Hand-over note, visit to the regional plant-protection service

They want an agricultural spraying drone with six rotors. Village crews will treat small and steep plots where tractors can't go. The tender calls for 2,000 machines a year. A bid that misses a mandatory line has to say so in writing, so we need honest figures.

**Flying and spraying**
- A 10-litre tank. Take-off mass with the tank full is at most 25 kg, the limit of their operating licence.
- Each rotor must be able to pull 110 N, for gusts on the slopes.
- At full mass it hovers for 8 minutes with a fifth of the charge left.
- It sprays at 3.5 bar and at least 4 L/min in all, and covers a strip 4 m wide from 2 m above the crop.
- It flies planned lines by satellite position.

**Transport and ground**
- Two people carry it to the plot. In the van it gets a floor space of 1.05 x 0.95 m and 650 mm of height. It must be made ready by hand, without tools.
- It lands on clods and stubble 60 mm high. Landings are rough: allow for three times its weight, on one side first.
- Stalks catch the nozzles with up to 20 N. They must give way and come back.

**What they already own**
- Chargers for lithium packs of six cells in series. Packs are changed in the field without tools.
- Mixing cans with a 60 mm spout, which must go into the filler.

**Care**
- Spray mist gets everywhere, and crews rinse the machine daily with a soft jet of water.
- Crews replace propellers and motors themselves with hand keys.

## Design

**What six rotors have to lift**

At 25 kg each rotor carries 25 x 9.81 / 6 = 41 N in hover, and 110 N at full pull. The propeller's size settles the battery, so I start there. A 584 mm disc has 0.268 m². Hovering takes an ideal 41 x √(41 / (2 x 1.225 x 0.268)) = 324 W. With 70 per cent for the rotor and 85 for the drive, that is about 545 W, or 3.3 kW for six.

The rotors stand 702 mm from the centre and so 702 mm from each other, which leaves 118 mm between discs. At a radius of 600 mm the gap would shrink to 16 mm.

The crews' chargers fix the packs at six cells. Two in parallel would draw 147 A at 22.2 V; two in series draw 74 A at 44.4 V, so I take series. Two 16 Ah packs would last 10 minutes, but mass is short. Two of 14 Ah hold 622 Wh, four fifths of which lasts 9 minutes, and they save about half a kilogram. At 20 C they deliver 280 A.

The motor is a direct-drive outrunner of 160 rpm/V, which gives 0.060 N m per ampere. Hover needs about 1.2 N m at 3,800 rpm, against 1.6 N m continuous. Full pull needs 3.1 N m at 6,200 rpm by the same estimate. A stator 15 mm tall peaks at 3.0 N m, so I take one of 18 mm, for 52 g more per motor. It peaks at 3.0 x 18 / 15 = 3.6 N m, of which the 60 A plugs pass 3.5. Wound for 150 rpm/V it would need 41 of the 44.4 V at 6,200 rpm; at 160 it needs 39, before losses. A thrust stand must show the pull with a fifth of the charge left. Power grows with the pull to the power of 1.5, so all six at full pull would draw 74 x (110 / 41)^1.5 = 325 A; the main plugs take 300 A briefly and 150 A for good. The flight controller therefore caps the joint throttle at 250 A, a setting made on the thrust stand. Three rotors at full pull and three in hover take (325 + 74) / 2 = 200 A, so a gust can still have its 110 N.

With only the packs' own protection, a short in the main supply could start a fire. Each pack is therefore ordered with a 200 A slow fuse in its case, at the positive lead. It has to hold 270 A for two minutes, so the 250 A of a gust passes, and to open within a second at 1,000 A. In that second the 8 AWG leads warm by about 100 °C, which their silicone bears.

**Folding arms that have nozzles hanging from them**

Open, the machine is far too wide for the van. Arms that fold down are the obvious choice, but the nozzles hang more than 230 mm below the arms. Folded down from a hinge 328 mm out, they would swing in to about 90 mm from the centre, under the tank, and the side ones would graze the skids on the way. So the arms swing level, 114 degrees clockwise about upright bolts, and the rods stay upright. Each tube snaps into a clip on the next arm's hinge. The rotors then lie 431 mm from the centre.

The hinge sits 374 mm from the rotor and sees 110 x 0.374 = 41 N m. A lever latch is quicker, but it pulls at one point. I use a threaded sleeve that encloses both halves. The moving barrel lies in a half shell 48 mm long; with the reactions 32 mm apart, each is about 1.3 kN. The sleeve ends on a 12 degree cone that wedges the halves together. The cone holds itself only while friction stays above tan 12° = 0.21, so an O-ring in the sleeve's nose drags on the barrel as well.

The outer arm is a carbon tube, 30 mm outside and 28 inside. Where it leaves the barrel it carries 110 x 0.312 = 34 N m, which is 54 MPa. The inner arm is a hexagonal 6061 extrusion, 34 mm across flats, because a hexagon cannot turn in its socket. At the hub's mouth it sees about 37 MPa. Hinge halves, sleeves and hub are moulded in PA6-GF30, the clips in plain PA6.

**The hub**

A stack of plates and spacers would need separate sockets and posts. At 2,000 a year one moulding can hold all of them. Each arm socket has bands above and saddles below, staggered along the arm, so that the mould opens straight up and down. Three M4 screws hold each arm. The varnished distribution board lies in the hub's well, the avionics sit on a deck above it, and a canopy with a foam seal covers both. Leads pass the floor through split grommets.

The satellite antenna, with its compass, stands on a short mast on the left arm, 103 mm above the arm's axis. The motor leads below it are 7.2 mm apart and carry 12 A in hover, which disturbs the compass by about 1.6 µT.

**Ten litres and two packs between the legs**

I hang the tank from the four legs, so that in a landing its weight goes to the ground without passing the hub. The packs lie on the tank under the hub, with just under 70 mm above them, crossed by soft leads; they lift and slide out to the rear. Packs on the canopy would need posts through it.

The tank is HDPE, blown in one piece with a nominal 3 mm wall. Two welded halves would put a seam in contact with the chemicals. Its bottom slopes to the outlet. All threads for screws are brass inserts set hot into closed pockets, so only the two necks pierce the wall. Blow-moulded HDPE shrinks unevenly, so the tray and pump bracket have 7 mm holes under heavy washers.

In a landing on one side, each of two legs takes 3 x 245 / 2 = 368 N. The legs splay by 18 degrees, so 114 N acts across them. Over 370 mm that gives 42 N m, or 134 MPa in a 20 x 1.2 mm tube. I choose 7075-T6, which yields at well over three times that.

**Rotor pods**

The pod base is die cast in A380, because the speed controller needs a finned metal floor and the saddle for the tube can be cast with it. An M4 screw through the saddle enters a hole in the tube and sets the rotor upright. Lift reaches the base through the shaft's nut and the lower 698 bearing.

The blades fold, so each hangs on a steel bush held between a milled holder and a stamped strap. I estimate a pull of 2.2 kN per blade at full speed. The blade's eye has 128 mm² beside its hole, which gives 17 MPa on average. The hole's edge sees about three times that; its fatigue life has to be worked out before release. Four screws beside the strap release a whole propeller. Four more from below and one plug release the motor.

**Spray line**

A bought diaphragm pump, rated 5 L/min and 3.5 bar, sits on the tank's sloping stern. Hoses climb the rear legs to four nozzles under the side and rear arms, 340 and 680 mm to each side of the centre line. A rigid rod would pass a snag on to the pod, so each rod hangs in a silicone root.

**Putting it together**

The hub gets its inserts and board, then legs and skids. The tank goes in from the nose, and its clamps are tightened once it has found its place. Arms, pods, hoses, avionics and canopy follow, then propellers and packs.

**Against the hand-over note**

Not yet in the model that follows, and all holding up its release: a thicker tank wall, less mass, a fuse for each arm and sealed motor bearings.

- 10 litres: about 10.7 L to the brim by estimate, less what the thicker wall takes; to be tested by filling.
- 25 kg with a full tank: missed. I estimate 15.3 to 16.0 kg dry, which leaves 9.7 to 9.0 kg of liquid. The dry mass must fall by 0.3 to 1.0 kg plus what the tank wall and the arms' fuses add. The packs have little more to give, so the walls of the hub, at 1.1 kg, and of the six pod bases, at 0.9 kg, have to be worked out anew. Until then the bid must state the miss.
- 110 N per rotor: by my estimate it needs 3.1 N m and the motor gives 3.5. The speed isn't shown: only 5 V remain for losses in packs, leads and windings. If these prove greater, the motor must be wound for more rpm/V; to be tested with a fifth of the charge left. The hinge's moist PA6-GF30 has still to be calculated at 41 N m.
- 8 minutes of hover: 9 calculated; to be tested.
- 3.5 bar and 4 L/min: within the pump's ratings, but it is rated for just 3.5 bar, and hoses and valves take some. Its curve must show a surplus at 4 L/min, or a stronger pump be chosen; to be tested at the nozzles.
- 4 m strip: 110 degree fans reach 1.36 + 2 x 2 x tan 55° = 7.1 m in still air. The middle nozzles are 680 mm apart and the outer pairs 340 mm, so evenness under the downwash is to be tested.
- Satellite position: antenna fitted; compass error to be tested.
- Carried by two: met, about 16 kg dry.
- Van space: met, about 940 x 860 mm folded and 569 mm high. Folding needs no tools.
- 60 mm clods: met; the flow meter is lowest, at 79 mm.
- Rough landing: the leg tubes hold; their moulded clamps are to be tested.
- 20 N on a nozzle: 20 MPa in the rod; the root's return is to be tested.
- Six-cell chargers, and packs changed without tools: met.
- 60 mm spout: met; the strainer is 74 mm wide at its rim and 68 mm at its floor.
- Mist and rinsing: to be tested. The motors are open and drain freely. Their 698 bearings are listed without seals and must be ordered sealed.
- Propellers and motors changed with hand keys: met.
- 2,000 a year: the processes suit it; not costed.

A short out at a pod draws 570 A or more, which heats the arm's 12 AWG leads by 150 °C a second or more. The pack fuses may take three seconds, so the leads can burn. Each pair needs its own fuse at the board; then that is to be tested. The tank's wall may thin to about 0.9 mm near the rear strap channel, so it is measured on the first article. A split would spill chemicals under the packs, so the blown wall must be made thicker there, at some cost in mass; by how much has to be found in a blowing trial. One weak spot stays open. Four spare M4 inserts on the stern could carry a terrain radar, but the pump bracket's ears end 2 mm below the centres of the lower pair, so the ears must be shortened, or the radar's foot cut out there.

design.py (build123d, millimetres) builds the pieces and their assembly, and ends with product, the parts list, where each made piece names the folder of its shop programs. Its other words: bodies: what moves as one, the first standing still; joins: how the copies of a body hold; joints: a tree, each at 0 in the pose drawn; stops: copies that meet at the end of a range; followers: pushed along until they touch; cables: drawn only; order: each copy with the way it comes from, and how far; show: about six seconds of the product at work; slings: cloth or cord fast to two bodies; limbs: a latch, tab or flap that bends as part of its piece; carries: the load of its use; yearly: how many are made in a year; spec: the ratings, loads, sizes and flows of such a product; drives: what moves each axis; tools: tool points with their payload; balances: it walks, flies, swims or balances. Part 1 of 4:

FILE: design.py
"""Ten-litre spraying hexacopter with six folding arms. The nose points to +y."""

from collections import namedtuple
from functools import cache
from math import acos, atan2, cos, degrees, pi, radians, sin, sqrt, tan

from build123d import *


CUT, KEEP = Mode.SUBTRACT, Mode.INTERSECT
CLEAR = {2.5: 2.9, 3: 3.4, 4: 4.5, 6: 6.6}
PITCH = {2.5: 0.45, 3: 0.5, 4: 0.7, 5: 0.8, 6: 1}
SOFT_FIT = 0.975  # of its seat, for what is stretched on
SOCKET_DRAFT, CORE_TAPER, FLANK_ANGLE, LEAD_IN = 0.25, tan(radians(0.8)), 60, 0.6
# A coarse inside thread along z: its bore and root, the groove's width at the root, the heights of the mouth, of one groove and of the relief's far side
Thread = namedtuple("Thread", "bore root_d root_w pitch mouth phase end")
RELIEF_PITCHES = 1.6

# Layout. An arm's sizes run along it from the hub's centre; heights count from the arm axes.
ARM_Z, ROTOR_R = 456, 702
ARM_ANGLES = (0, 60, 120, 180, 240, 300)
ARMS, SPRAY_ARMS, CW_ARMS, CCW_ARMS, MAST_ARM = range(6), (0, 3, 4, 5), (0, 2, 4), (1, 3, 5), 3

ROTOR_HEADINGS = (93, 150, 28, 92, 141, 27)
BLADE_SWINGS = ((-1, 1), (-1, 1), (-2, 2), (2, -3), (0, 0), (2, -3))
CLIP_SWINGS = (28, 22, 22, 24, 8, 10)
SLEEVE_BACK = (125, 0, 0, 0, 0, 0)

# Hub
BODY_CORNERS = [(169, 28), (141, 55), (122, 125), (49, 167)]
HUB_INSET, HUB_WALL, HUB_BEVEL = 5, 2.8, 9
HUB_TOP, HUB_WAIST, HUB_BOTTOM, HUB_FLOOR = 26, -24, -42, -39.5
SOCKET_TOP, SOCKET_SIDE, WEB_TOP, RIB = 23, 18.8, 6, 1.8
WELL_R, RIB_STATIONS, END_RIB_Y = 50, (52, 73, 94, 113, 135, 190), 147
# Each socket holds its tube between bands above and saddles below, so that it needs no slanted slide
BANDS, BAND_GAP = ((66, 82), (98, 114), (130, 144), (151, 175)), 0.5
BAND_LEAN = [(1.5, -50), (1.15, -20), (-1.15, 20), (-1.5, 50)]  # how far a band's edge stands out at each height; across the tube it leans 3.3 degrees
ARM_SCREWS, SOCKET_MOUTH = (74, 106, 138), 163
POST_TOP, CANOPY_SCREW_R, DECK_SCREW = 30, 157, (52, 30)
BOARD_Z, BOARD_T, BOARD_SCREW = -31, 2, (25, 32)
MAIN_GROMMET, REAR_GROMMET, REAR_GROMMET_Y, MAIN_LEAD = 30, 18, -45, 6  # the plugs pass these holes before the grommets go in
GROMMET_SQUEEZE, GROMMET_BARB, GROMMET_FLANGE = {MAIN_GROMMET: 0.85, REAR_GROMMET: 0.65}, 0.4, 2.5  # the waist beyond its hole; the barb and the outer flange beyond the waist
PUMP_WAYS, SPEED_WAY, LAMP_WAY, METER_WAY = {1: (5, 1.6, 2), -1: (5, -1.6, 2)}, (0, -3, 2), (-5, -1.6, 2), (-2, 2, 2.4)  # x, y and size
LEG_SCREW_XS, LEG_SCREW_DY = (94, 112), 20
CATCH_W, CATCH_Z, BARB_OUT, BARB_Z, BARB_RAMP, CATCH_RIBS = 22, 22.5, 1.9, 21, 35, (7, 10, 13, 16, 19)
BARB_CREST = BARB_Z + BARB_OUT / tan(radians(BARB_RAMP))

# Canopy: half sections (x, z) amidships and at the ends, from the crown out
CANOPY_WALL, SKIRT_Z, SKIRT_DRAFT, ROOF_END, SEAL_T = 2, -14, 3, 172, 3
ROOF_MID = [(0, 86), (54, 81), (61, 74), (88, 67), (91, 64.5), (175, 39)]
ROOF_ENDS = [(0, 38), (43, 36), (48, 32), (72, 25), (75, 22.5), (175, -3)]
SCOOP = [(100, 30), (122, 40), (104, 60)]
NOSE_W, NOSE_Z, NOSE_H, NOSE_Y, NOSE_DEPTH = 88, 3, 38, 162, 16
NOSE_LAMP_X, NOSE_LAMP_D, NOSE_LENS_D, NOSE_SCREW, NOSE_LEAD_D = 29, 20, 12, (13, 12), 8
NOSE_RECESS, NOSE_LEDGE, NOSE_LEDGE_Y, NOSE_LEDGE_DIP = 0.6, (21, 2), -14, 4

# Electrics in the hub
DECK_T, DECK_SLOT_X = 2, 36
DECK_TOP = POST_TOP + DECK_T
MOTOR_SOCKET_R, AUX_SOCKET = 29, (31, 18.5)
XT60_SIZE, XT60_PINS, XT60_HOLE, XT60_BASE, XT60_MATED = (15.5, 8.1), 7.2, 4.5, 8, 24  # AMASS XT60
TERMINAL_Y, TERMINAL_HOLE = 6.5, 4.6
CONTROLLER, POWER_MODULE, RECEIVER = (48, 72, 18), (54, 34, 14), (44, 28, 12)
POWER_MODULE_Y, RECEIVER_Y, TAIL_LAMP_Y = -78, 72, -125

# Arms
HEX_FLATS, HEX_CORNER, HEX_WALL, HEX_RIDGE, HEX_BEAD, HEX_KEEL, HEX_PLAY = 34, 3.5, 1.4, 15.5, 14, 13, 0.1
HEX_TOP = (HEX_FLATS / 2 - HEX_CORNER) / cos(pi / 6) + HEX_CORNER
INNER_FROM, INNER_TO, ARM_STOP_Z = 54, 318, -12
COLLAR_FROM, COLLAR_L, COLLAR_D = 169.5, 14, 54
TUBE_D, TUBE_BORE, TUBE_L, TUBE_FROM = 30, 28, 330, 335

# Fold hinge, measured from the pivot's station
FOLD_X, FOLD_Y, FOLD_ANGLE = 328, -28, 114
HINGE_BACK, HINGE_FLATS, HINGE_HEAD, HINGE_FACE, HINGE_HALF_H = -61, 40, 10, 2, 22.5
KNUCKLE_HALF_H, KNUCKLE_D, BARREL_D, BARREL_END, TUBE_PIN_X = 16, 14, 35, 62, 54
SOCKET_PLAY, SHELL_PLAY, LUG_PLAY, GAP_Y, BOLT_SEAT = 0.05, 0.1, 0.15, -20.3, 19
TOP_SCREWS, SIDE_SCREWS, PORT_X, PORT_D = (-54, -26), (-47, -18), -40, 8
LOCK_D, LOCK_PITCH, LOCK_DEPTH, LOCK_END = 43, 5, 1.8, 46
LOCK_ROOT_W, LOCK_PHASE, LOCK_PLAY = 1.2, 3.5, 0.25
SLEEVE_THREAD = Thread(LOCK_D - 2 * LOCK_DEPTH + LOCK_PLAY, LOCK_D + 2 * LOCK_PLAY, 1.7, LOCK_PITCH, 1, LOCK_PHASE - LOCK_PITCH / 2, LOCK_END - HINGE_HEAD + 1)
# The sleeve seats on a self-locking cone that wedges the two hinge halves together, and an O-ring in its nose drags on the barrel.
CONE_R, CONE_L, CONE_SLOPE = 19.6, 4, tan(radians(12))
DRAG_CORD, DRAG_GROOVE_D, DRAG_GROOVE_W, DRAG_Z = 1.5, 37.5, 2, 46.5
SLEEVE_L, SLEEVE_D, SLEEVE_FLUTES, SLEEVE_KNURLS, SLEEVE_FREE = 55, 51, 30, 48, 60
CLIP_AT, CLIP_T, CLIP_HALF_H, CLIP_LUG_HALF_H, CLIP_MOUTH = (-2, 31), 14, 22, 7, 25  # the folded arm snaps out at about 24 N, with 2.5 per cent of strain in the jaws
PIVOT_HOLE, CLIP_HOLE, JAW_T, JAW_ROOT, JAW_SPRING = 5.2, 4.2, 2.5, (-8, 14), 9.5
CLIP_ANGLE = 150 - FOLD_ANGLE
CLIP_SEAT = (FOLD_X * sin(radians(FOLD_ANGLE)) + FOLD_Y * (cos(radians(FOLD_ANGLE)) - 1)
             - (FOLD_X + CLIP_AT[0]) * cos(radians(CLIP_ANGLE)) - CLIP_AT[1] * sin(radians(CLIP_ANGLE)))
STOW_PLAY = 1  # between the half shell's tip and the saddle of the pod that is folded against it

# Rotor pod, measured from the motor's axis
MOTOR_D, POD_WALL, POD_TOP, POD_PARTING, POD_STEP, POD_BOTTOM, POD_FLOOR = 69, 2.2, 16, -3, -8, -15, -12.5
SADDLE_FROM, SADDLE_HALF_W, SADDLE_D, CLAMP_GAP, CAP_EAR = -88, 24.5, 35, 1, 5
SADDLE_TO = TUBE_FROM + TUBE_L - ROTOR_R
CAP_SCREWS = [(x, y) for x in (-80, -48) for y in (-20.5, 20.5)]
CAP_FLAT, CAP_TOP, CAP_HOOPS = 8, 18.5, (-46.5, -43, -39.5)
KEY_X, KEY_SEAT, KEY_HOLE = -65, -20, 4.1  # a screw through the saddle into the tube sets the rotor upright and keeps the pod on
MOTOR_SCREWS = [(x, y) for x in (-13.5, 13.5) for y in (-23.5, 23.5)]
LAMP_R, LAMP_TOP, LAMP_HALF_W, LAMP_X, LAMP_BOARD_Z, LENS_BOTTOM, LAMP_LEAD_Y = 47, 13, 17, 39, -1, -12, 9.5
LAMP_BOARD, LAMP_PADS, LAMP_LEAD_D, LAMP_LEAD_Z, CABLE_WAY_D = (7.5, 24, 1.6), 3.5, 3, POD_PARTING - 2.2, 20
ROOT_TAP, LAMP_TAP = (7.8, 6.8), (8.5, 7)  # drilled and tapped depths
PLATE_Z, PLATE_D, POST_D, SHAFT_D, SHIM_D = 16, 62, 24, 8, 11
BEARING_D, BEARING_W, BEARING_ZS, RACE_D, BALL_D = 19, 6, (16, 37), 11.5, 3.2  # bearing 698 with C3 play
# The lower bearing takes the lift. The inner rings slide on the shaft, and a four-turn wave spring under the bell preloads the pair.
POST_END, WAVE_H, JOURNAL_D = BEARING_ZS[1] + BEARING_W, 1, SHAFT_D - 0.01
BELL_FOOT = POST_END + WAVE_H
BEARING_SEAT, LAND_D, SEAT_LEAD = BEARING_D - 0.02, 16, 0.4  # N7, still tight at 100 C
STATOR_D, STATOR_Z, STATOR_H, SLOTS, POLES = 62, 25, 18, 24, 28
RING_Z, RING_BORE, BELL_Z, BELL_TOP, BELL_CHAMFER, BELL_EDGE = 17, 66, 46.5, 52, 1.2, 0.4
BELL_HUB_R, BELL_HUB_Z, BELL_HOLLOW_R, BELL_ROOF, BOND_GAP = 14, 45.5, 31.5, 49.5, 0.04
SHAFT_END, SHAFT_THREAD, SHAFT_NECK, NECK_W, SHAFT_PRESS, SHIM_T = 5, 6, 4.6, 1.5, 0.03, 2
PILOT_D, PILOT_H, PILOT_PLAY = 12, 2, 0.02
ESC_SIZE, DRAIN_D, DRAINS = (46, 30, 10), 3.5, [(0, -21), (0, 21)]
ESC_TOP, PHASE_AT, PHASE_PLUG, PHASE_PINS = POD_FLOOR + ESC_SIZE[2], (4, -8), (10, 14, 6), 4.5

# Propeller, 23 x 8.8 inch. Rows: station, leading edge, trailing edge, thickness, pitch angle
BLADE_PIVOT, ROOT_D, ROOT_T, ROOT_L, EYE_D, EYE_H, STRAP_T = 21, 24, 5, 22, 16, 11, 2.5
BLADE_HOLE_D, BUSH_PLAY, BUSH_BORE, WASHER_D, WASHER_BORE, WASHER_T, CORD_D, CORD_GAP = 8, 0.08, 4.1, 16, 8.4, 0.8, 2, 1.6
BUSH_D, BUSH_L = BLADE_HOLE_D - BUSH_PLAY, CORD_GAP + EYE_H + WASHER_T
HOLDER_D, HOLDER_END_D, HOLDER_SEAT, PILLAR, PILOT_DEPTH = 28, 15, 7, (17, 12, 2), PILOT_H + 0.3
HOLDER_TOP = HOLDER_SEAT + BUSH_L
HOLDER_SCREWS = [(x, y) for x in (-4.5, 4.5) for y in (-9.5, 9.5)]  # beside the strap, so that a propeller comes off whole
STRAP_W, STRAP_CORNER, STRAP_HOLES, STRAP_HOLE_D = 13, 6, (-10, 0, 10), 5
BLADE_ROWS = [(11, 10.5, -11, 4.8, 0), (31, 13, -19, 6, 15), (51, 15.5, -30, 5, 21), (71, 17, -33, 4.3, 20.5), (91, 17, -32, 4, 18),
              (111, 17, -30.5, 3.8, 15.5), (131, 16.5, -29, 3.5, 13.5), (151, 16, -27, 3.2, 12), (171, 15, -25, 2.9, 10.5), (191, 14, -23, 2.6, 9.5),
              (211, 13, -20.5, 2.4, 9), (231, 11.5, -18, 2.1, 8), (251, 9.5, -15.5, 1.8, 7.5), (271, 5, -12.5, 1.5, 7)]
BLADE_DROOP = 4

# Landing gear
GEAR_D, GEAR_WALL, SKID_X, SKID_Z, SKID_L = 20, 1.2, 251, 16, 460
LEG_Y, LEG_SPLAY, LEG_FROM, LEG_L = 57, 18, 13, 396
CLAMP_D, SLIT, EAR_HALF_W, EAR_X, TRAP_FLATS, TRAP_DEPTH = 27, 2, 5.5, 18.5, 5.7, 1.5
LEG_CLAMP_L, LEG_SLIT_L, LEG_FLANGE, FLANGE_HALF_W, LEG_EAR_ZS = 48, 30, 4, 26, (-29, -41)
TEE_L, TEE_H, TEE_SCREW = 46, 42, (18.5, 21)
TANK_CLAMP_L, TANK_TAB, TANK_EAR_Z = 22, 4, -13
CUSHION_D, CUSHION_L, CUSHION_END, CUSHION_NECK = 32, 78, 6, 12

# Tank, blown in one piece and parted through both necks. Half plans of the hull and of the nose that carries the filler; heights from the floor
TANK_WALL, NECK_WALL, TANK_EDGE, DENT_EDGE, NECK_ROOT, TANK_TOP, KEEL_Z = 3, 3.25, 10, 5, 2.5, 280, 143
TANK_PLAN = [(70, -191), (147, -114), (147, 138), (62, 206)]
TANK_NOSE = [(86, 110), (60, 242), (36, 268)]
# Its top is flat, since a recess for the tray would lock it in its mould
# Its facets, each as the height at which it leaves the upright wall and its slope
STERN_FACET, QUARTER_FACET, BILGE_FACET, BOW_FACET, CHIN_FACET = (201, 40), (197, 35), (198, 27), (198, 38), (246, 36)
SHOULDER_FACETS = [(226, 103), (249, 125), (266, 152)]
CORNER_LINE, CORNER_FACET = [(92, -142), (128, -78)], (TANK_TOP, 158)
# The stern's panel is stepped in at its top corners, and each quarter has a dent: the plan with its inner corner first, the floor's height there and its slope outward
STERN_DENTS = [([(55, -185), (20, -225), (120, -225), (120, -184)], 262, 40), ([(103, -142), (83, -200), (172, -200), (172, -120)], 232, 30)]
CHANNEL_DEPTH, CHANNEL_W, BELT_W, BELT_T = 3, 24, 20, 2  # the battery straps and their ways under the tray
FLUTE_ENDS, FLUTE_R, FLUTE_DEPTH = [(66, -45), (112, -12)], 16, 3.5
TANK_SEAT_X, TANK_SEAT_Z = 130, 230
FILLER_Y, FILLER_D, FILLER_TOP, FILLER_PITCH, FILLER_CAP_D = 204, 85, 299, 5, 110
OUTLET_Y, OUTLET_D, OUTLET_END, OUTLET_PITCH, PIPE_THREAD = 30, 40, 127, 4, 13.16  # G1/4 port
FILLER_SKIRT, CAP_T, OUTLET_SKIRT, OUTLET_T, PORT_L, PIPE_PITCH = 21, 2.5, 18, 3, 9, 25.4 / 19
KNOB_D, KNOB_TOP, BREATHER_D, BREATHER_HEAD = 16, 5, 10, 26
TETHER_W, TETHER_T, TETHER_REACH, TETHER_RIM = 14, 1.5, 52, 4
# Each strainer's rim lies between two closed-cell foam gaskets, one on the neck and one in the cap; 2 N m on the filler cap squeezes them by 30 per cent.
GASKET_T, GASKET_W, GASKET_GRIP, GASKET_FITTED, STRAINER_RIM = 3, 5, 0.8, 2.1, 1
GASKET_ZS, CAP_RISE = [z - (GASKET_T - GASKET_FITTED) / 2 for z in (0, GASKET_FITTED + STRAINER_RIM)], STRAINER_RIM + 2 * GASKET_FITTED
NECK_BEAD, BEAD_W, BEAD_FROM, BEAD_TURNS = 1.2, 1.2, 3.5, 2  # the necks' threads
CAP_PLAY, CAP_GROOVE = 0.5, 1  # the caps' threads are shallow enough to strip off their cores
RADAR_X, RADAR_ZS = 36, (220, 264)
TANK_INSERTS = {4: (7, 9.5, 8), 6: (9, 12.5, 11)}  # each blind insert's diameter and length, and the depth of its thread
INSERT_NOSE, INSERT_PRESS, POCKET_SPARE = 2.5, 0.04, 0.5
WIDE_HOLE, WIDE_WASHER, TONGUE_WASHER = 7, (12, 4.3, 1.6), (20, 4.3, 1.5)  # wide holes under large washers take up the tank's shrinkage
TRAY_T, TRAY_SCREWS, TONGUE_SCREW, TONGUE_SLOT = 1.5, [(-40, 88), (40, 88)], (0, -146), 13
TRAY_HALF = [(20, -170), (22, -136), (38, -119), (75, -119), (75, 99)]
TRAY_TOP = TANK_TOP + TRAY_T
BATTERY, BATTERY_EDGE, BATTERY_X, BATTERY_Y, STRAP_YS = (74, 205, 57), 6, 38, -25, (-74, 34)
BATTERY_END = [(20, 0, BATTERY_EDGE), (13, 0.8, 11), (7, 3, 17), (2.5, 7, 18), (0, 13, 14)]  # its rounded ends: depth from the tip, inset, corner radius
BATTERY_PAD = (62, 164, 1)
BATTERY_Z = TRAY_TOP + BATTERY_PAD[2]
PLUG_SIZE, PLUG_PINS, PLUG_NOTCH, PLUG_Z = (26, 27, 12.5), 13, (14, 20, 1.5), 340  # half of a QS8-S pair; its grip notches from, to and deep
BALANCE_SIZE, BALANCE_PITCH, BALANCE_AT, BALANCE_TURN = (20, 12, 5.7), 2.5, (39, -165), 42  # the packs' seven-pole JST XH balance plugs in their guards
TIE_W, TIE_T = 4, 1

# Pump, measured down the stern's slope and out from it
STERN_MID, SPACER_H, BRACKET_T, BRACKET_SCREW, PUMP_SCREW = 42, 3, 2, (34, 22), (14, 16)
BRACKET_OUT = SPACER_H + BRACKET_T
BRACKET_HALF_W, BRACKET_GAP, BRACKET_BEND, BRACKET_R, BRACKET_EAR = 43, 20, -42, 4, 16
PUMP_D, PUMP_FROM, PUMP_L, PUMP_AXIS, PUMP_PORT, PORT_DROP, PUMP_W, PUMP_FOOT = 50, -60, 123, 28.5, 45, 7, 76, 6

# Spray lines. The drop rod is measured from its own axis and the arm's.
MAIN_HOSE, HOSE_D, TAIL_D = 12, 8, 6
HOSE_CLIP_XS, HOSE_DROP, TIE_X = (528, 494, 463, 511), 22, 218
ROD_X, ROD_D, ROD_WALL, ROD_TOP, ROD_L = -22, 16, 1, -64, 118
ROOT_TOP, ROOT_FLANGE, ROOT_END, ROOT_SCREW_Y = -22, 4, -79, 14.5
GROOVE_D, GROOVE_W, GROOVE_FROM = 15.2, 2.5, 2.5  # in the rod, for the root's bead
ROOT_SLEEVE_D, ROOT_SLEEVE_RIM = 4.2, 6.3
BAND_BORE, BAND_T, BAND_W, BAND_Z = 19.9, 0.6, 7, -73  # the ear clamp that squeezes the root on the rod
NOZZLE_SEAT, NOZZLE_THREAD, NOZZLE_PITCH, NOZZLE_GRIP = -188, 14, 1, 11
NOZZLE_COLLAR_D, NOZZLE_FLANGE_D, NOZZLE_FLANGE_T, NOZZLE_NECK_D = 21, 23, 2.5, 19
NOZZLE_EAR, NOZZLE_EAR_R, NOZZLE_EAR_HALF_W, NOZZLE_SLIT = (11.5, -175.5), 4.2, 4.5, 1.5
NOZZLE_L, NOZZLE_D, BAYONET_D, VALVE_Z, VALVE_D, NOZZLE_CAP_D, NOZZLE_WING = 44, 17, 20, -8.5, 25, 28, 19
NOZZLE_STUB, NOZZLE_PORT = 6, 18  # the nozzle's push-in port passes the holder's thread, so its hose is fitted and released outside
REDUCER_AT, REDUCER_L, REDUCER_SLOPE = (-25, -47), 30, 25

# Antenna mast
MAST_X, MAST_D, MAST_FROM, MAST_L, MAST_EAR_Z = 254, 16, 25, 74, -28
PUCK_D, PUCK_H, PUCK_STEP_D, PUCK_STEP_H = 70, 10, 60, 3
SEAT_D, SEAT_H, SEAT_T, SEAT_PLUG, ANTENNA_LEAD, ANTENNA_HOLE = 40, 4, 2.5, 12, 13, 5


def level(z):
    return Plane.XY.offset(z)


def station(x):
    return Plane.YZ.offset(x)


def flank(y):
    """The XZ plane at y; it faces -y."""
    return Plane.XZ.offset(-y)


def mirrored(half):
    return half + [(-x, y) for x, y in reversed(half)]


def flipped(half):
    return half + [(x, -y) for x, y in reversed(half)]


def four(x, y):
    return [(x, y), (-x, y), (-x, -y), (x, -y)]


def polar(r, angle):
    return r * cos(radians(angle)), r * sin(radians(angle))


def outline(points, inset=0, radius=0):
    with BuildSketch() as shape:
        Polygon(*points, align=None)
        if inset:
            offset(amount=-inset, kind=Kind.INTERSECTION)
        if radius:
            fillet(shape.vertices(), radius)
    return shape.sketch


def rect(x0, x1, y0, y1, radius=0):
    return outline([(x0, y0), (x1, y0), (x1, y1), (x0, y1)], radius=radius)


def pad(w, h, radius=0):
    return rect(-w / 2, w / 2, -h / 2, h / 2, radius)


def disc(d, bore=0):
    with BuildSketch() as shape:
        Circle(d / 2)
        if bore:
            Circle(bore / 2, mode=CUT)
    return shape.sketch


def oblong(length, width, turn=0):
    with BuildSketch() as shape:
        SlotOverall(length, width, rotation=turn)
    return shape.sketch


def hex_outline(flats):
    with BuildSketch() as shape:
        RegularPolygon(flats / 2, 6, major_radius=False)
    return shape.sketch


def arm_hexagon(grow=0):
    with BuildSketch() as shape:
        RegularPolygon(HEX_FLATS / 2 + grow, 6, major_radius=False, rotation=30)
        fillet(shape.vertices(), HEX_CORNER + grow)
    return shape.sketch


def repeated(sketch, places):
    """The sketch's faces at each of the places, for one extrude."""
    return [place * face for place in places for face in sketch.faces()]


def around(plane, count, start=0):
    return [plane.location * Rot(0, 0, start + 360 * k / count) for k in range(count)]


def boss(plane, d, length, places=((0, 0),), draft=0, mode=Mode.ADD):
    """Round bosses that stand on a plane and narrow by their draft."""
    tip = d / 2 - abs(length) * tan(radians(draft))
    feet = [Plane(plane.from_local_coords(p), plane.x_dir, plane.z_dir * length) for p in places]
    add([Solid.make_cone(d / 2, tip, abs(length), foot) if draft else Solid.make_cylinder(d / 2, abs(length), foot) for foot in feet], mode=mode)


def hole(plane, d, length, places=((0, 0),), draft=0):
    boss(plane, d, length, places, draft, CUT)


def tapped_hole(plane, size, depth, thread, places):
    hole(plane, size - PITCH[size], depth, places)
    hole(plane, size, thread, places)


def lead_in(mouth, d):
    """The chamfer at the mouth of a bore; the plane faces out."""
    hole(mouth, d + 2 * LEAD_IN, -2 * LEAD_IN, draft=45)


def across(place, x, z):
    """The place of a clamp screw through a pair of ears."""
    return place * Pos(x, -EAR_HALF_W, z) * Rot(90, 0, 0)


def clamp_hole(screw):
    """The hole through a pair of ears, and the trap that keeps the nut from turning."""
    head = Plane(screw)
    hole(head.offset(1), CLEAR[3], -2 * EAR_HALF_W - 2)
    extrude(head.offset(TRAP_DEPTH - 2 * EAR_HALF_W) * hex_outline(TRAP_FLATS), -TRAP_DEPTH, mode=CUT)


def helix_turns(section, pitch, start, turns):
    """A section of (radius, height) swept through one right-hand turn, and repeated along z from the start."""
    with BuildLine() as lead:
        Helix(pitch, pitch, section[0][0])
    with BuildPart() as turn:
        sweep(Plane.XZ * outline(section), lead.line, is_frenet=True)
    return [Pos(0, 0, start + n * pitch) * Rot(0, 0, -88) * turn.part for n in range(turns)]


def thread_form(tip, foot, width):
    """The section of a groove or bead between two radii, so wide at its tip."""
    return flipped([(tip, -width / 2), (foot, -width / 2 - abs(foot - tip) * tan(radians(FLANK_ANGLE / 2)))])


def threaded(moulding, thread):
    """The thread is cut into a relief, for want of an unscrewing core"""
    bore, root_d, root_w, pitch, mouth, phase, end = thread
    first = mouth - pitch / 2 - (mouth - pitch / 2 - phase) % pitch
    with BuildPart() as piece:
        add(moulding)
        hole(level(end), root_d + 0.2, -RELIEF_PITCHES * pitch)
        add(helix_turns(thread_form(root_d / 2, bore / 2 - 0.3, root_w), pitch, first, int((end - first) / pitch - 0.35)), mode=CUT)
    return piece.part


def turned(profile, plane=Plane.XY, mode=Mode.ADD):
    """A profile of (radius, height) revolved about the plane's normal."""
    revolve(plane.location * (Plane.XZ * outline(profile)), Axis(plane.origin, plane.z_dir), mode=mode)


# ---------------------------------------------------------------- hub and canopy

ARM_TURNS = [Rot(0, 0, a) for a in ARM_ANGLES]
LEG_SCREWS = [p for x in LEG_SCREW_XS for dy in (-LEG_SCREW_DY, LEG_SCREW_DY) for p in four(x, LEG_Y + dy)]
CANOPY_SCREWS = [polar(CANOPY_SCREW_R, a) for a in ARM_ANGLES]
NOSE_SCREWS = [(side * NOSE_SCREW[0], NOSE_SCREW[1]) for side in (-1, 1)]
TAIL_Y = -BODY_CORNERS[-1][1]


def body_plan(inset, radius=0):
    return outline(mirrored([(x, -y) for x, y in reversed(BODY_CORNERS)] + BODY_CORNERS), inset, radius)


def hub_form(inset=0, bottom=HUB_BOTTOM, bevel=HUB_BEVEL):
    with BuildPart() as form:
        loft([level(z) * body_plan(HUB_INSET + inset + lean) for z, lean in ((HUB_TOP, 0), (HUB_WAIST, 1), (bottom, 1 + bevel))], ruled=True)
    return form.part


def socket_room(way):
    """The room of the arm tube, run out with draft upward (1) or downward (-1)."""
    half, shoulder = HEX_FLATS / 2 + HEX_PLAY, HEX_FLATS / 2 * tan(pi / 6)
    with BuildSketch() as section:
        Polygon((0, -way * 2 * shoulder), *mirrored([(half, -way * shoulder), (half + 0.6, way * 50)]), align=None)
        fillet([v for v in section.vertices() if way * v.Y < 0], HEX_CORNER)
    with BuildPart() as room:
        extrude(station(WELL_R - 5) * section.sketch, BANDS[-1][1] - WELL_R)
    return room.part


def band_columns(grow):
    with BuildPart() as columns:
        for x0, x1 in BANDS:
            edges = [(x1 + grow + out, z) for out, z in BAND_LEAN] + [(x0 - grow - out, z) for out, z in reversed(BAND_LEAN)]
            extrude(Plane.XZ * outline(edges), HEX_FLATS, both=True)
    return columns.part


def band_windows():
    with BuildPart() as windows:
        add([socket_room(-1), *socket_ramps(1)])
        add(band_columns(BAND_GAP / 2), mode=KEEP)
    return windows.part


def socket_ramps(way):
    """Lead-ins for the tube's end, on the outer edge of each band (1) or each saddle (-1)."""
    half, apex = HEX_FLATS / 2 - 1, HEX_FLATS / 2 / cos(pi / 6) - 1
    with BuildPart() as ramp:
        gable = outline([(0, way * apex), *mirrored([(half, way * (apex - half * tan(pi / 6))), (half + 0.5, 0)])])
        extrude(station(-3) * gable, 5, dir=(cos(pi / 6), 0, way * sin(pi / 6)))
    return [Pos(min(x1 - 0.7, SOCKET_MOUTH + 0.7) if way > 0 else x0 - 1.7, 0) * ramp.part for x0, x1 in BANDS]


def socket_cuts():
    """What one arm socket takes out of the hub: windows, saddles with a stop for the tube's end, and the pockets that keep its walls even."""
    with BuildPart() as saddles:
        add(Pos(0, 0, -2 * HEX_PLAY) * socket_room(1))
        add(band_columns(-BAND_GAP / 2), mode=CUT)
        extrude(Plane.XZ * outline([(0, ARM_STOP_Z), (INNER_FROM - 0.3, ARM_STOP_Z), (INNER_FROM, HUB_WAIST), (0, HUB_WAIST)]), HEX_FLATS, both=True, mode=CUT)
    with BuildPart() as pockets:
        for x0, x1 in BANDS:
            for y0, y1 in ((5, 17), (-17, -5)):
                extrude(level(HUB_TOP) * rect(x0 + 3.3, min(x1 - 3.3, SOCKET_MOUTH - 2.4), y0, y1), -20, taper=1)
        for x0, x1 in [(WELL_R, BANDS[0][0])] + [(a[1], b[0]) for a, b in zip(BANDS, BANDS[1:-1])]:
            extrude(level(HUB_BOTTOM) * rect(x0 + (3.6 if x0 > WELL_R else 2.8), x1 - 3.6, -17.3, 17.3), 34, taper=1)
        extrude(station(0) * arm_hexagon(HUB_WALL), BANDS[-1][1], mode=CUT)
        mouth = BANDS[-1][0]
        extrude(repeated(rect(mouth - 3.3, mouth + 1, -2, 2), [Pos(0, y, HUB_BOTTOM) for y in (-13, -6.5, 0, 6.5, 13)]), 17, taper=1)
    return [*band_windows().solids(), *saddles.solids(), *pockets.solids()]


def hub_bays():
    """The pockets between the arm sockets, with the ribs and bosses that stand in them."""
    slope, depth, far = tan(pi / 6), HUB_FLOOR - HUB_TOP, RIB_STATIONS[-1]
    with BuildPart() as bays:
        half = [Vector(x, y).rotate(Axis.Z, -30) for x, y in ((RIB_STATIONS[0], SOCKET_SIDE), (far, SOCKET_SIDE))]
        sector = [(RIB_STATIONS[0] / cos(pi / 6), 0)] + flipped([(p.X, p.Y) for p in half])
        extrude(repeated(outline(sector, RIB / 2), around(level(HUB_TOP), 6, 30)), depth - 1, taper=0.5)
        add(hub_form(HUB_WALL, HUB_FLOOR, HUB_BEVEL - 1), mode=KEEP)
        root, ribs = RIB / 2 + 0.4, []
        for middle in (30, 90, 150, 210, 270, 330):
            at_end = middle in (90, 270)
            stations = RIB_STATIONS[1:2] if at_end else RIB_STATIONS[1:-1]
            ribs += repeated(rect(WELL_R, stations[0] / cos(pi / 6) if at_end else far, -root, root), [Rot(0, 0, middle)])
            for x in stations:
                for side in (1, -1):
                    ribs += repeated(rect(x - root, x + root, side * 15, side * (x * slope + 0.7)), [Rot(0, 0, middle - side * 30)])
        ends = around(Plane.XY, 2)
        ribs += repeated(rect(-65, 65, END_RIB_Y - root, END_RIB_Y + root), ends)
        for x in (-28, 28):
            ribs += repeated(rect(x - root, x + root, END_RIB_Y, far), ends)
        extrude([Pos(0, 0, HUB_FLOOR - 1) * rib for rib in ribs], WEB_TOP - HUB_FLOOR + 1, taper=0.5, mode=CUT)
        hole(level(HUB_FLOOR), 10, 9, LEG_SCREWS, 1)
    return bays.part


@cache
def make_hub():
    with BuildPart() as gussets:
        extrude(repeated(pad(4, 2 * ROOF_END), [Pos(side * x, 0, HUB_WAIST) for x in range(22, 44, 7) for side in (1, -1)]), HUB_BOTTOM - HUB_WAIST, taper=1)
        extrude(level(HUB_WAIST) * pad(34, 2 * ROOF_END), HUB_BOTTOM - HUB_WAIST, taper=1)
        add(hub_form(0.3, bevel=HUB_BEVEL - 3), mode=KEEP)
    with BuildPart() as posts:
        boss(level(HUB_FLOOR), 10.6, POST_TOP - HUB_FLOOR, four(*DECK_SCREW), 0.7)
        boss(level(SOCKET_TOP - 1), 8.6, POST_TOP - SOCKET_TOP + 1, CANOPY_SCREWS, 1)
        boss(level(HUB_FLOOR), 7, BOARD_Z - HUB_FLOOR, four(*BOARD_SCREW), 1)
    with BuildPart() as holes:
        boss(level(HUB_BOTTOM), 6.6, 61, four(*DECK_SCREW), 0.6)
        boss(level(POST_TOP), 4, -7.5, four(*DECK_SCREW) + CANOPY_SCREWS)
        boss(level(BOARD_Z), 2.4, -8.5, four(*BOARD_SCREW))
        boss(level(HUB_BOTTOM), 5, 9.2, LEG_SCREWS)
        boss(level(SOCKET_TOP), CLEAR[4], -6, [polar(x, a) for x in ARM_SCREWS for a in ARM_ANGLES])
        boss(level(HUB_BOTTOM), MAIN_GROMMET, 3)
        boss(level(HUB_BOTTOM), REAR_GROMMET, 3, [(0, REAR_GROMMET_Y)])
        boss(flank(NOSE_Y + 1), CLEAR[3], 6, [(x, NOSE_Z + z) for x, z in NOSE_SCREWS])
        boss(flank(NOSE_Y + 1), NOSE_LEAD_D, 6, [(0, NOSE_Z + NOSE_SCREW[1])])
    with BuildPart() as hub:
        add([hub_form(), gussets.part])
        # Barb for the canopy's catch, ramped both ways so that a lift on the thumb pad frees it
        wall = TAIL_Y + HUB_INSET
        barb = [(wall + 1, BARB_Z), (wall, BARB_Z), (wall - BARB_OUT, BARB_CREST), (wall - BARB_OUT, BARB_CREST + 0.4), (wall - 0.2, HUB_TOP), (wall + 1, HUB_TOP)]
        extrude(Plane.YZ * outline(barb), CATCH_W / 2 - 3, both=True)
        extrude(level(SOCKET_TOP) * body_plan(HUB_INSET + HUB_WALL - 0.2), 5, mode=CUT)
        extrude(level(HUB_TOP) * Rot(0, 0, 30) * hex_outline(2 * WELL_R + 1), HUB_FLOOR - HUB_TOP, taper=0.5, mode=CUT)
        add(hub_bays(), mode=CUT)
        add(posts.part)
        cuts = socket_cuts()
        add([holes.part, *(turn * cut for turn in ARM_TURNS for cut in cuts)], mode=CUT)
        add([turn * ramp for ramp in socket_ramps(-1) for turn in ARM_TURNS], mode=CUT)
    return hub.part


def roof(drop=0):
    """All that lies under the canopy's top, or under a skin so far below it."""
    sections = []
    for y, half in ((-ROOF_END, ROOF_ENDS), (0, ROOF_MID), (ROOF_END, ROOF_ENDS)):
        right = [(x - 0.4 * drop, z - 1.08 * drop) for x, z in half[1:]] + [(half[-1][0], -30)]
        with BuildSketch(flank(y)) as section:
            with BuildLine():
                rim = Polyline(mirrored(right))
                ThreePointArc(rim @ 1, (0, half[0][1] - 1.08 * drop), rim @ 0)
            make_face()
        sections.append(section.sketch)
    with BuildPart() as form:
        loft(sections)
    return form.part


def canopy_form(inset=0):
    with BuildPart() as form:
        lean = 110 * tan(radians(SKIRT_DRAFT))
        loft([level(SKIRT_Z) * body_plan(inset, 5), level(SKIRT_Z + 110) * body_plan(inset + lean, 5)])
        add(roof(inset), mode=KEEP)
    return form.part


def skirt_notches():
    """The openings in the canopy's skirt for the arms and the nose panel."""
    with BuildPart() as notches:
        arch = station(150) * outline([(0, 22.5)] + mirrored([(19, 11.5), (20.5, SKIRT_Z - 2)]))
        extrude(repeated(arch, ARM_TURNS), 30)
        extrude(flank(NOSE_Y - 5) * outline(mirrored([(NOSE_W / 2 + 0.5, NOSE_Z + NOSE_H / 2 + 0.5), (NOSE_W / 2 + 2, SKIRT_Z - 2)])), -25)
    return notches.part


@cache
def make_canopy():
    with BuildPart() as wells:
        boss(level(POST_TOP), 10, 25, CANOPY_SCREWS, -1.5)
        add(roof(CANOPY_WALL / 2), mode=KEEP)
    with BuildPart() as recesses:
        for sx, sy in four(1, 1):
            extrude(level(POST_TOP) * outline([(sx * x, sy * y) for x, y in SCOOP], radius=2), 50)
        extrude(level(POST_TOP) * rect(-20, 20, -131, -121, 2), 50)
        add(roof(0.7), mode=CUT)
    with BuildPart() as canopy:
        add(canopy_form())
        # Catch: a ribbed thumb pad and a ridge, with the slot for the hub's barb between them
        for z0, z1, out in ((4, CATCH_Z, 5.5), (HUB_TOP + 1, HUB_TOP + 5, 4.5)):
            extrude(flank(TAIL_Y + 4) * rect(-CATCH_W / 2, CATCH_W / 2, z0, z1, 1), out, taper=4)
        extrude(repeated(pad(CATCH_W - 5, 1.4), [flank(TAIL_Y - 1.4).location * Pos(0, z) for z in CATCH_RIBS]), 0.7, taper=10)
        add(canopy_form(CANOPY_WALL), mode=CUT)
        extrude(flank(TAIL_Y + 6) * rect(2.5 - CATCH_W / 2, CATCH_W / 2 - 2.5, CATCH_Z - 0.1, HUB_TOP + 0.4), 8, mode=CUT)
        add(wells.part)
        add(skirt_notches(), mode=CUT)
        add(recesses.part, mode=CUT)
        hole(level(POST_TOP + CANOPY_WALL), 7, 30, CANOPY_SCREWS, -1.5)
        hole(level(POST_TOP), CLEAR[3], CANOPY_WALL, CANOPY_SCREWS)
    return canopy.part


def make_canopy_seal():
    with BuildPart() as seal:
        extrude(body_plan(HUB_INSET - 1.9, 5), SEAL_T)
        extrude(body_plan(HUB_INSET + 2, 5), SEAL_T, mode=CUT)
    return seal.part


def make_nose_panel():
    w, h = NOSE_W / 2, NOSE_H / 2
    face = mirrored([(w - 3, -h), (w, -h + 8), (w, h - 7), (w - 7, h)])
    lamps = [(-NOSE_LAMP_X, 0), (NOSE_LAMP_X, 0)]
    with BuildPart() as panel:
        extrude(outline(face, radius=4), NOSE_DEPTH, taper=2)
        fillet(panel.edges().group_by(Axis.Z)[-1], 1.5)
        extrude(outline(face, CANOPY_WALL, 2), NOSE_DEPTH - CANOPY_WALL, taper=2, mode=CUT)
        fillet(panel.edges(Select.LAST).group_by(Axis.Z)[-1], CANOPY_WALL / 2)
        boss(level(NOSE_DEPTH - 1), 7, 1 - NOSE_DEPTH, NOSE_SCREWS, 1)
        hole(Plane.XY, CLEAR[3], NOSE_DEPTH, NOSE_SCREWS, -0.6)
        # A recess round each lamp with a ledge below it, and a bezel round the lens
        hole(level(NOSE_DEPTH), NOSE_LAMP_D + 4, -NOSE_RECESS, lamps, 30)
        extrude(repeated(pad(*NOSE_LEDGE), [Pos(side * NOSE_LAMP_X, NOSE_LEDGE_Y, NOSE_DEPTH) * Rot(0, 0, -side * NOSE_LEDGE_DIP) for side in (1, -1)]), 1.5, taper=10)
        boss(level(NOSE_DEPTH), NOSE_LENS_D + 5, 1, draft=45)
        hole(level(NOSE_DEPTH), NOSE_LAMP_D, -CANOPY_WALL, lamps)
        hole(level(NOSE_DEPTH + 1), NOSE_LENS_D, -CANOPY_WALL - 1)
    return panel.part


def deck_blank():
    with BuildSketch() as blank:
        add(outline(mirrored([(32, -100), (60, -38), (60, 38), (28, 92)]), radius=5))
        with Locations(four(*DECK_SCREW)):
            Circle(CLEAR[3] / 2, mode=CUT)
        with Locations((DECK_SLOT_X, 0), (-DECK_SLOT_X, 0)):
            SlotOverall(78, 14, rotation=90, mode=CUT)
        with Locations((0, REAR_GROMMET_Y), (0, -REAR_GROMMET_Y)):
            SlotOverall(54, 14, mode=CUT)
    return blank.sketch


def make_sheet(blank, thickness):
    with BuildPart() as sheet:
        extrude(blank, thickness)
    return sheet.part


def make_deck():
    return make_sheet(deck_blank(), DECK_T)


BOARD_OUTLINE = mirrored([(21, -40), (45, -26), (45, 26), (21, 40)])
SOCKET_PLACES = [(*polar(MOTOR_SOCKET_R, a), a + 90) for a in ARM_ANGLES] + [(x, y, 90) for x, y in four(*AUX_SOCKET)]


def make_distribution_board():
    with BuildPart() as board:
        extrude(outline(BOARD_OUTLINE), BOARD_T)
        hole(Plane.XY, 3.2, BOARD_T, four(*BOARD_SCREW))
        hole(Plane.XY, TERMINAL_HOLE, BOARD_T, [(0, TERMINAL_Y), (0, -TERMINAL_Y)])
        hole(Plane.XY, XT60_HOLE, BOARD_T, [Vector(x, y) + Vector(polar(side * XT60_PINS / 2, turn)) for x, y, turn in SOCKET_PLACES for side in (1, -1)])
    return board.part


# ---------------------------------------------------------------- arms

def inner_arm_bore():
    """The hollow of the extrusion; it leaves a keel above and a bead on each side to tap."""
    half = HEX_FLATS / 2 - HEX_WALL
    quarter = [(HEX_BEAD, 2.5), (half, 4), (half, half * tan(pi / 6) - 0.8), (half - 0.7, (half + 0.7) * tan(pi / 6)),
               (2 * half - HEX_RIDGE / tan(pi / 6), HEX_RIDGE)]
    return mirrored([(y, -z) for y, z in reversed(quarter)] + quarter[:-1] + [(5.4, (2 * half - 5.4) * tan(pi / 6)), (5, HEX_KEEL)])


def make_inner_arm():
    with BuildPart() as arm:
        extrude(station(INNER_FROM) * arm_hexagon(), INNER_TO - INNER_FROM)
        extrude(station(INNER_FROM) * outline(inner_arm_bore()), INNER_TO - INNER_FROM, mode=CUT)
        hole(Plane.XY, 4, HEX_FLATS, [(x, 0) for x in ARM_SCREWS])
        hole(Plane.XY, 3, HEX_FLATS, [(FOLD_X + x, 0) for x in TOP_SCREWS])
        hole(Plane.XY, PORT_D, HEX_FLATS, [(FOLD_X + PORT_X, 0)])
        hole(flank(HEX_FLATS), 3, 2 * HEX_FLATS, [(FOLD_X + x, 0) for x in SIDE_SCREWS])
    return arm.part


def make_root_collar():
    r = COLLAR_D / 2
    with BuildPart() as collar:
        turned([(0, 0), (r, 0), (r - 0.5, COLLAR_L - 2), (r - 2, COLLAR_L), (r - 4, COLLAR_L), (r - 5, COLLAR_L - 4), (0, COLLAR_L - 4)], Plane.YZ)
        turned([(HEX_TOP + 2, 0), (r - 3, 0), (r - 3.4, COLLAR_L - 6.5), (HEX_TOP + 2.3, COLLAR_L - 6.5)], Plane.YZ, CUT)
        extrude(Plane.YZ * arm_hexagon(HEX_FLATS / 2 * (SOFT_FIT - 1)), COLLAR_L, mode=CUT)
        extrude(repeated(rect(r - 1.2, r + 1, -0.8, 0.8), around(station(2), 40)), COLLAR_L, mode=CUT)
    return collar.part


@cache
def lock_thread():
    """The threaded ring, ending in a cone, that the two hinge halves share between them."""
    crest, root = LOCK_D / 2, LOCK_D / 2 - LOCK_DEPTH
    with BuildPart() as ring:
        turned([(16, HINGE_FACE), (root - 0.1, HINGE_FACE), (root - 0.1, HINGE_HEAD + 1), (crest, HINGE_HEAD + 2.2), (crest, LOCK_END - 1.5), (crest - 1.5, LOCK_END),
                (CONE_R, LOCK_END), (CONE_R - CONE_L * CONE_SLOPE, LOCK_END + CONE_L), (16, LOCK_END + CONE_L)])
        add(helix_turns(thread_form(root, crest + 0.3, LOCK_ROOT_W), LOCK_PITCH, HINGE_HEAD + LOCK_PHASE - LOCK_PITCH, 8), mode=CUT)
    return Plane.YZ.location * ring.part


def thread_half(side, bore):
    with BuildPart() as half:
        add(lock_thread())
        split(bisect_by=Plane((0, 0.1 * side, 0), z_dir=(0, side, 0)))
        hole(station(HINGE_FACE), bore, LOCK_END + CONE_L, draft=-SOCKET_DRAFT)
    return half.part


def bolt_seats(at, head, flats, half_height):
    """Sinks a bolt's head from above and traps its nut from below."""
    hole(level(BOLT_SEAT), head + 0.5, half_height - BOLT_SEAT, [at], -1)
    extrude(Pos(*at, -BOLT_SEAT) * hex_outline(flats + 0.2), BOLT_SEAT - half_height, taper=-1, mode=CUT)


@cache
def make_inner_hinge():
    wall, h, lug = (HINGE_FLATS - HEX_FLATS) / 2, HINGE_HEAD, FOLD_Y - 9
    with BuildPart() as holes:
        for side in (1, -1):
            for y0, y1, depth in ((-18, -9, 17), (-7, 7, 7), (9, 14, 13), (16, 20.2, 21), (22.3, 26.5, 21.4)):
                extrude(level(side * HINGE_HALF_H) * rect(3 - h, HINGE_FACE - (2.4 if y1 < LOCK_D / 2 else 0), y0, y1), -side * depth, taper=1)
        fillet([edge for edge in holes.edges() if abs(edge.center().Z) < HINGE_HALF_H - 1], RIB / 2)
        hole(station(-h), TUBE_D + 5, 2 * h)
        boss(level(-HINGE_HALF_H), PIVOT_HOLE, 2 * HINGE_HALF_H, [(0, FOLD_Y)])
        boss(level(-HINGE_HALF_H), CLIP_HOLE, 2 * HINGE_HALF_H, [CLIP_AT])
        boss(Plane.XY, PORT_D, HINGE_FLATS, [(PORT_X, 0)])
        boss(Plane.XY, CLEAR[3], HINGE_FLATS, [(x, 0) for x in TOP_SCREWS])
        boss(flank(HINGE_FLATS), CLEAR[3], 2 * HINGE_FLATS, [(x, 0) for x in SIDE_SCREWS])
    with BuildPart() as hinge:
        extrude(station(HINGE_BACK) * arm_hexagon(wall), -HINGE_BACK - h + 1)
        chamfer(hinge.edges().group_by(Axis.X)[0], 1)
        head = [(-h, lug), (h - 1, lug), (h - 1, FOLD_Y + 3), (HINGE_FACE, FOLD_Y + 5), (HINGE_FACE, LOCK_D / 2 + 0.6), (-h, LOCK_D / 2 + 0.6)]
        loft([level(z) * outline(head, lean, 3.5) for z, lean in ((-HINGE_HALF_H, 0.2), (0, 0), (HINGE_HALF_H, 0.2))], ruled=True)
        boss(station(-1), LOCK_D - 1, HINGE_FACE + 1)
        extrude(rect(-h - 1, h, lug - 1, GAP_Y), KNUCKLE_HALF_H + LUG_PLAY, both=True, mode=CUT)
        # Rib behind the thread, lug for the stowage clip, pad for the screws and the cable port
        extrude(rect(-1, h, BARREL_D / 2 + 1, CLIP_AT[1] - CLIP_T / 2 - 0.2), RIB / 2, both=True)
        extrude(Pos(CLIP_AT[0], CLIP_AT[1] - 6) * oblong(CLIP_T + 12, CLIP_T, 90), CLIP_LUG_HALF_H, both=True, taper=1)
        extrude(Pos(PORT_X, 0, HINGE_HALF_H) * oblong(37, 8), -5, taper=-3)
        boss(level(HINGE_HALF_H), 15, -6, [(PORT_X, 0)], -3)
        extrude(station(-h) * arm_hexagon(HEX_PLAY), HINGE_BACK + h, taper=-SOCKET_DRAFT, mode=CUT)
        loft([station(HINGE_BACK + x) * arm_hexagon(1 - x) for x in (0, 1)], mode=CUT)
        hole(station(HINGE_FACE), TUBE_D, -h - HINGE_FACE, draft=1)
        hole(station(HINGE_FACE), BARREL_D + 2, h)
        add(holes.part, mode=CUT)
        bolt_seats((0, FOLD_Y), 8.5, 8, HINGE_HALF_H)
        add(thread_half(1, BARREL_D + SHELL_PLAY))
        # The shell's tip is cut back along the next arm's folded pod
        stowed = Pos(*CLIP_AT) * Rot(0, 0, CLIP_ANGLE) * Pos(CLIP_SEAT, 0)
        extrude(stowed * rect(-SADDLE_HALF_W - STOW_PLAY, 0, SADDLE_FROM, 0), HINGE_HALF_H, both=True, taper=-1, mode=CUT)
    return hinge.part

@cache
def make_outer_hinge():
    seat = TUBE_FROM - FOLD_X
    with BuildPart() as hinge:
        boss(station(HINGE_FACE), BARREL_D, BARREL_END - HINGE_FACE)
        chamfer(hinge.edges().sort_by(Axis.X)[-1], 1)
        web = [(HINGE_FACE + 0.3, -8), (HINGE_FACE + 0.3, FOLD_Y + 4), (0, FOLD_Y), (4, FOLD_Y - 5), (HINGE_HEAD - 0.3, FOLD_Y + 2), (HINGE_HEAD - 0.3, -8)]
        extrude(outline(web), KNUCKLE_HALF_H, both=True, taper=0.5)
        for side in (1, -1):
            boss(Plane.XY, KNUCKLE_D, side * KNUCKLE_HALF_H, [(0, FOLD_Y)], 0.5)
        hole(station(seat), TUBE_D + 2 * SOCKET_PLAY, BARREL_END - seat, draft=-SOCKET_DRAFT)
        chamfer(hinge.edges().group_by(Axis.X)[-1].sort_by(SortBy.LENGTH)[0], LEAD_IN)
        hole(station(HINGE_FACE), TUBE_BORE - 1, seat)
        add(thread_half(-1, BARREL_D - 2))
        for side in (1, -1):
            hole(Plane.XY, PIVOT_HOLE - 0.1, side * KNUCKLE_HALF_H, [(0, FOLD_Y)], -0.5)
            for y0, y1, depth in ((FOLD_Y + 2, -18, KNUCKLE_HALF_H - 1.5), (-16.5, -13, 4)):
                extrude(level(side * KNUCKLE_HALF_H) * rect(4.8, 7.2, y0, y1), -side * depth, taper=1, mode=CUT)
        hole(flank(BARREL_D), 3, 2 * BARREL_D, [(TUBE_PIN_X, 0)])
        extrude(flank(FOLD_Y - KNUCKLE_D / 2 - 0.1) * pad(3, 3.6), -1)  # land for the gate
    return hinge.part


def sleeve_moulding():
    """Along z from the hinge's head; its nose runs on the carbon tube."""
    r, bore, mouth, length = SLEEVE_D / 2, SLEEVE_THREAD.bore / 2, SLEEVE_THREAD.mouth, SLEEVE_THREAD.end
    nose, lip, throat, cone_from = TUBE_D / 2 + 0.15, BARREL_END - HINGE_HEAD + 1, BARREL_D / 2 + 0.4, LOCK_END - HINGE_HEAD
    with BuildPart() as sleeve:
        turned([(SLEEVE_THREAD.root_d / 2 + 0.3, mouth), (r, mouth), (r - 0.4, length), (21.5, SLEEVE_L - 6), (21.2, SLEEVE_L - 0.8), (20.4, SLEEVE_L), (nose, SLEEVE_L), (nose, lip),
                (throat - 0.1, lip), (throat, cone_from + (CONE_R - throat) / CONE_SLOPE), (CONE_R, cone_from), (bore, cone_from), (bore + length * CORE_TAPER, mouth + 1.6)])
        flute = outline([(r - 1, -0.7), (r + 1, -1.7), (r + 1, 1.7), (r - 1, 0.7)])
        extrude(repeated(flute, around(level(4), SLEEVE_FLUTES)), length + 1, taper=-0.5, mode=CUT)
        extrude(repeated(outline([(20.9, 0), (22, -1.1), (22, 1.1)]), around(level(SLEEVE_L - 5), SLEEVE_KNURLS)), 5, taper=-1.5, mode=CUT)
    return sleeve.part


def make_lock_sleeve():
    with BuildPart() as sleeve:
        add(threaded(sleeve_moulding(), SLEEVE_THREAD))
        hole(level(DRAG_Z), DRAG_GROOVE_D, DRAG_GROOVE_W)
    return sleeve.part


def make_stowage_clip():
    r, seat, half = TUBE_D / 2, CLIP_SEAT, CLIP_T / 2
    lip = seat + sqrt(r ** 2 - (CLIP_MOUTH / 2) ** 2)
    with BuildSketch() as side:
        add(outline(flipped([(0, CLIP_HALF_H), (13, CLIP_HALF_H), (seat - 20, 15.5), (seat + JAW_ROOT[0], 15.5), (seat, 12)])))
        with Locations((seat, 0)):
            Circle(r + JAW_T)
            Circle(r, mode=CUT)
        add(rect(lip, seat + 30, -30, 30), mode=CUT)
        for way in (1, -1):
            jaw = [(0, 0), (2, 0), (11, 4.5), (11, JAW_T + 3.5), (9, JAW_T + 3.7), (2, JAW_T + 0.5), (-0.5, JAW_T + 0.5)]
            add(outline([(lip + x, way * (CLIP_MOUTH / 2 + z)) for x, z in jaw]))
    with BuildPart() as clip:
        extrude(Plane.XZ * side.sketch, half, both=True, taper=0.5)
        boss(level(-CLIP_HALF_H), CLIP_T, 2 * CLIP_HALF_H)
        extrude(rect(-half - 1, half + 3, -half - 1, half + 1), CLIP_LUG_HALF_H, both=True, mode=CUT)
        # Lattice on both faces, down to a web
        edge = lambda x: CLIP_HALF_H - 2 - (x - 13) * 0.29
        cells = [outline([(x, edge(x) * k / 2), (x + 7, edge(x + 7) * k / 2), (x + 7, edge(x + 7) * (k + 1) / 2), (x, edge(x) * (k + 1) / 2)], 0.8)
                 for x in (11.5, 18.5, 25.5, 32.5) for k in range(-2, 2)]
        cells += [outline([(x, way * z) for x, z in corners]) for way in (1, -1)
                  for corners in ([(4.4, 9), (10.7, 9), (10.7, 20), (6.5, 20), (4.4, 17)], [(40.1, 7.5), (41.5, 7.5), (44.5, 11.8), (40.1, 12.2)])]
        for way in (1, -1):
            extrude([flank(way * half) * cell.face() for cell in cells], way * (half - 1.2), taper=1.5, mode=CUT)
        hole(level(-CLIP_HALF_H), CLIP_HOLE, 2 * CLIP_HALF_H)
        bolt_seats((0, 0), 7, 7, CLIP_HALF_H)
    return clip.part


def make_outer_arm():
    with BuildPart() as tube:
        extrude(Plane.YZ * disc(TUBE_D, TUBE_BORE), TUBE_L)
        hole(flank(TUBE_D), 3, 2 * TUBE_D, [(FOLD_X + TUBE_PIN_X - TUBE_FROM, 0)])
        hole(Plane.XY, KEY_HOLE, -TUBE_D, [(ROTOR_R + KEY_X - TUBE_FROM, 0)])
    return tube.part


# ---------------------------------------------------------------- rotor pods

ROOT_SCREWS = [(ROD_X, -ROOT_SCREW_Y), (ROD_X, ROOT_SCREW_Y)]
PIVOTS = [(BLADE_PIVOT, 0), (-BLADE_PIVOT, 0)]


def lamp_plan(inset, inner_d):
    """The lamp's outline: a stretch of ring in front of the motor."""
    with BuildSketch() as plan:
        add(disc(2 * (LAMP_R - inset), inner_d))
        add(outline(flipped([(0, LAMP_HALF_W + 5 - inset), (LAMP_R + 1, LAMP_HALF_W - inset)])), mode=KEEP)
        fillet(plan.vertices().group_by(Axis.X)[0], 1.5)
        fillet([v for v in plan.vertices() if v.X > LAMP_X and abs(v.Y) > 1], 6 - inset)
    return plan.sketch


def pod_room():
    """The tub that takes the motor controller."""
    r = MOTOR_D / 2
    inside = r - 0.4 - POD_WALL
    with BuildPart() as room:
        turned([(0, POD_FLOOR), (r - 6.8, POD_FLOOR), (r - 6, POD_FLOOR + 1), (r - 5.7, POD_STEP + 2.3), (inside - 0.7, POD_STEP + 2.5), (inside + 0.2, POD_TOP), (0, POD_TOP)])
    return room.part
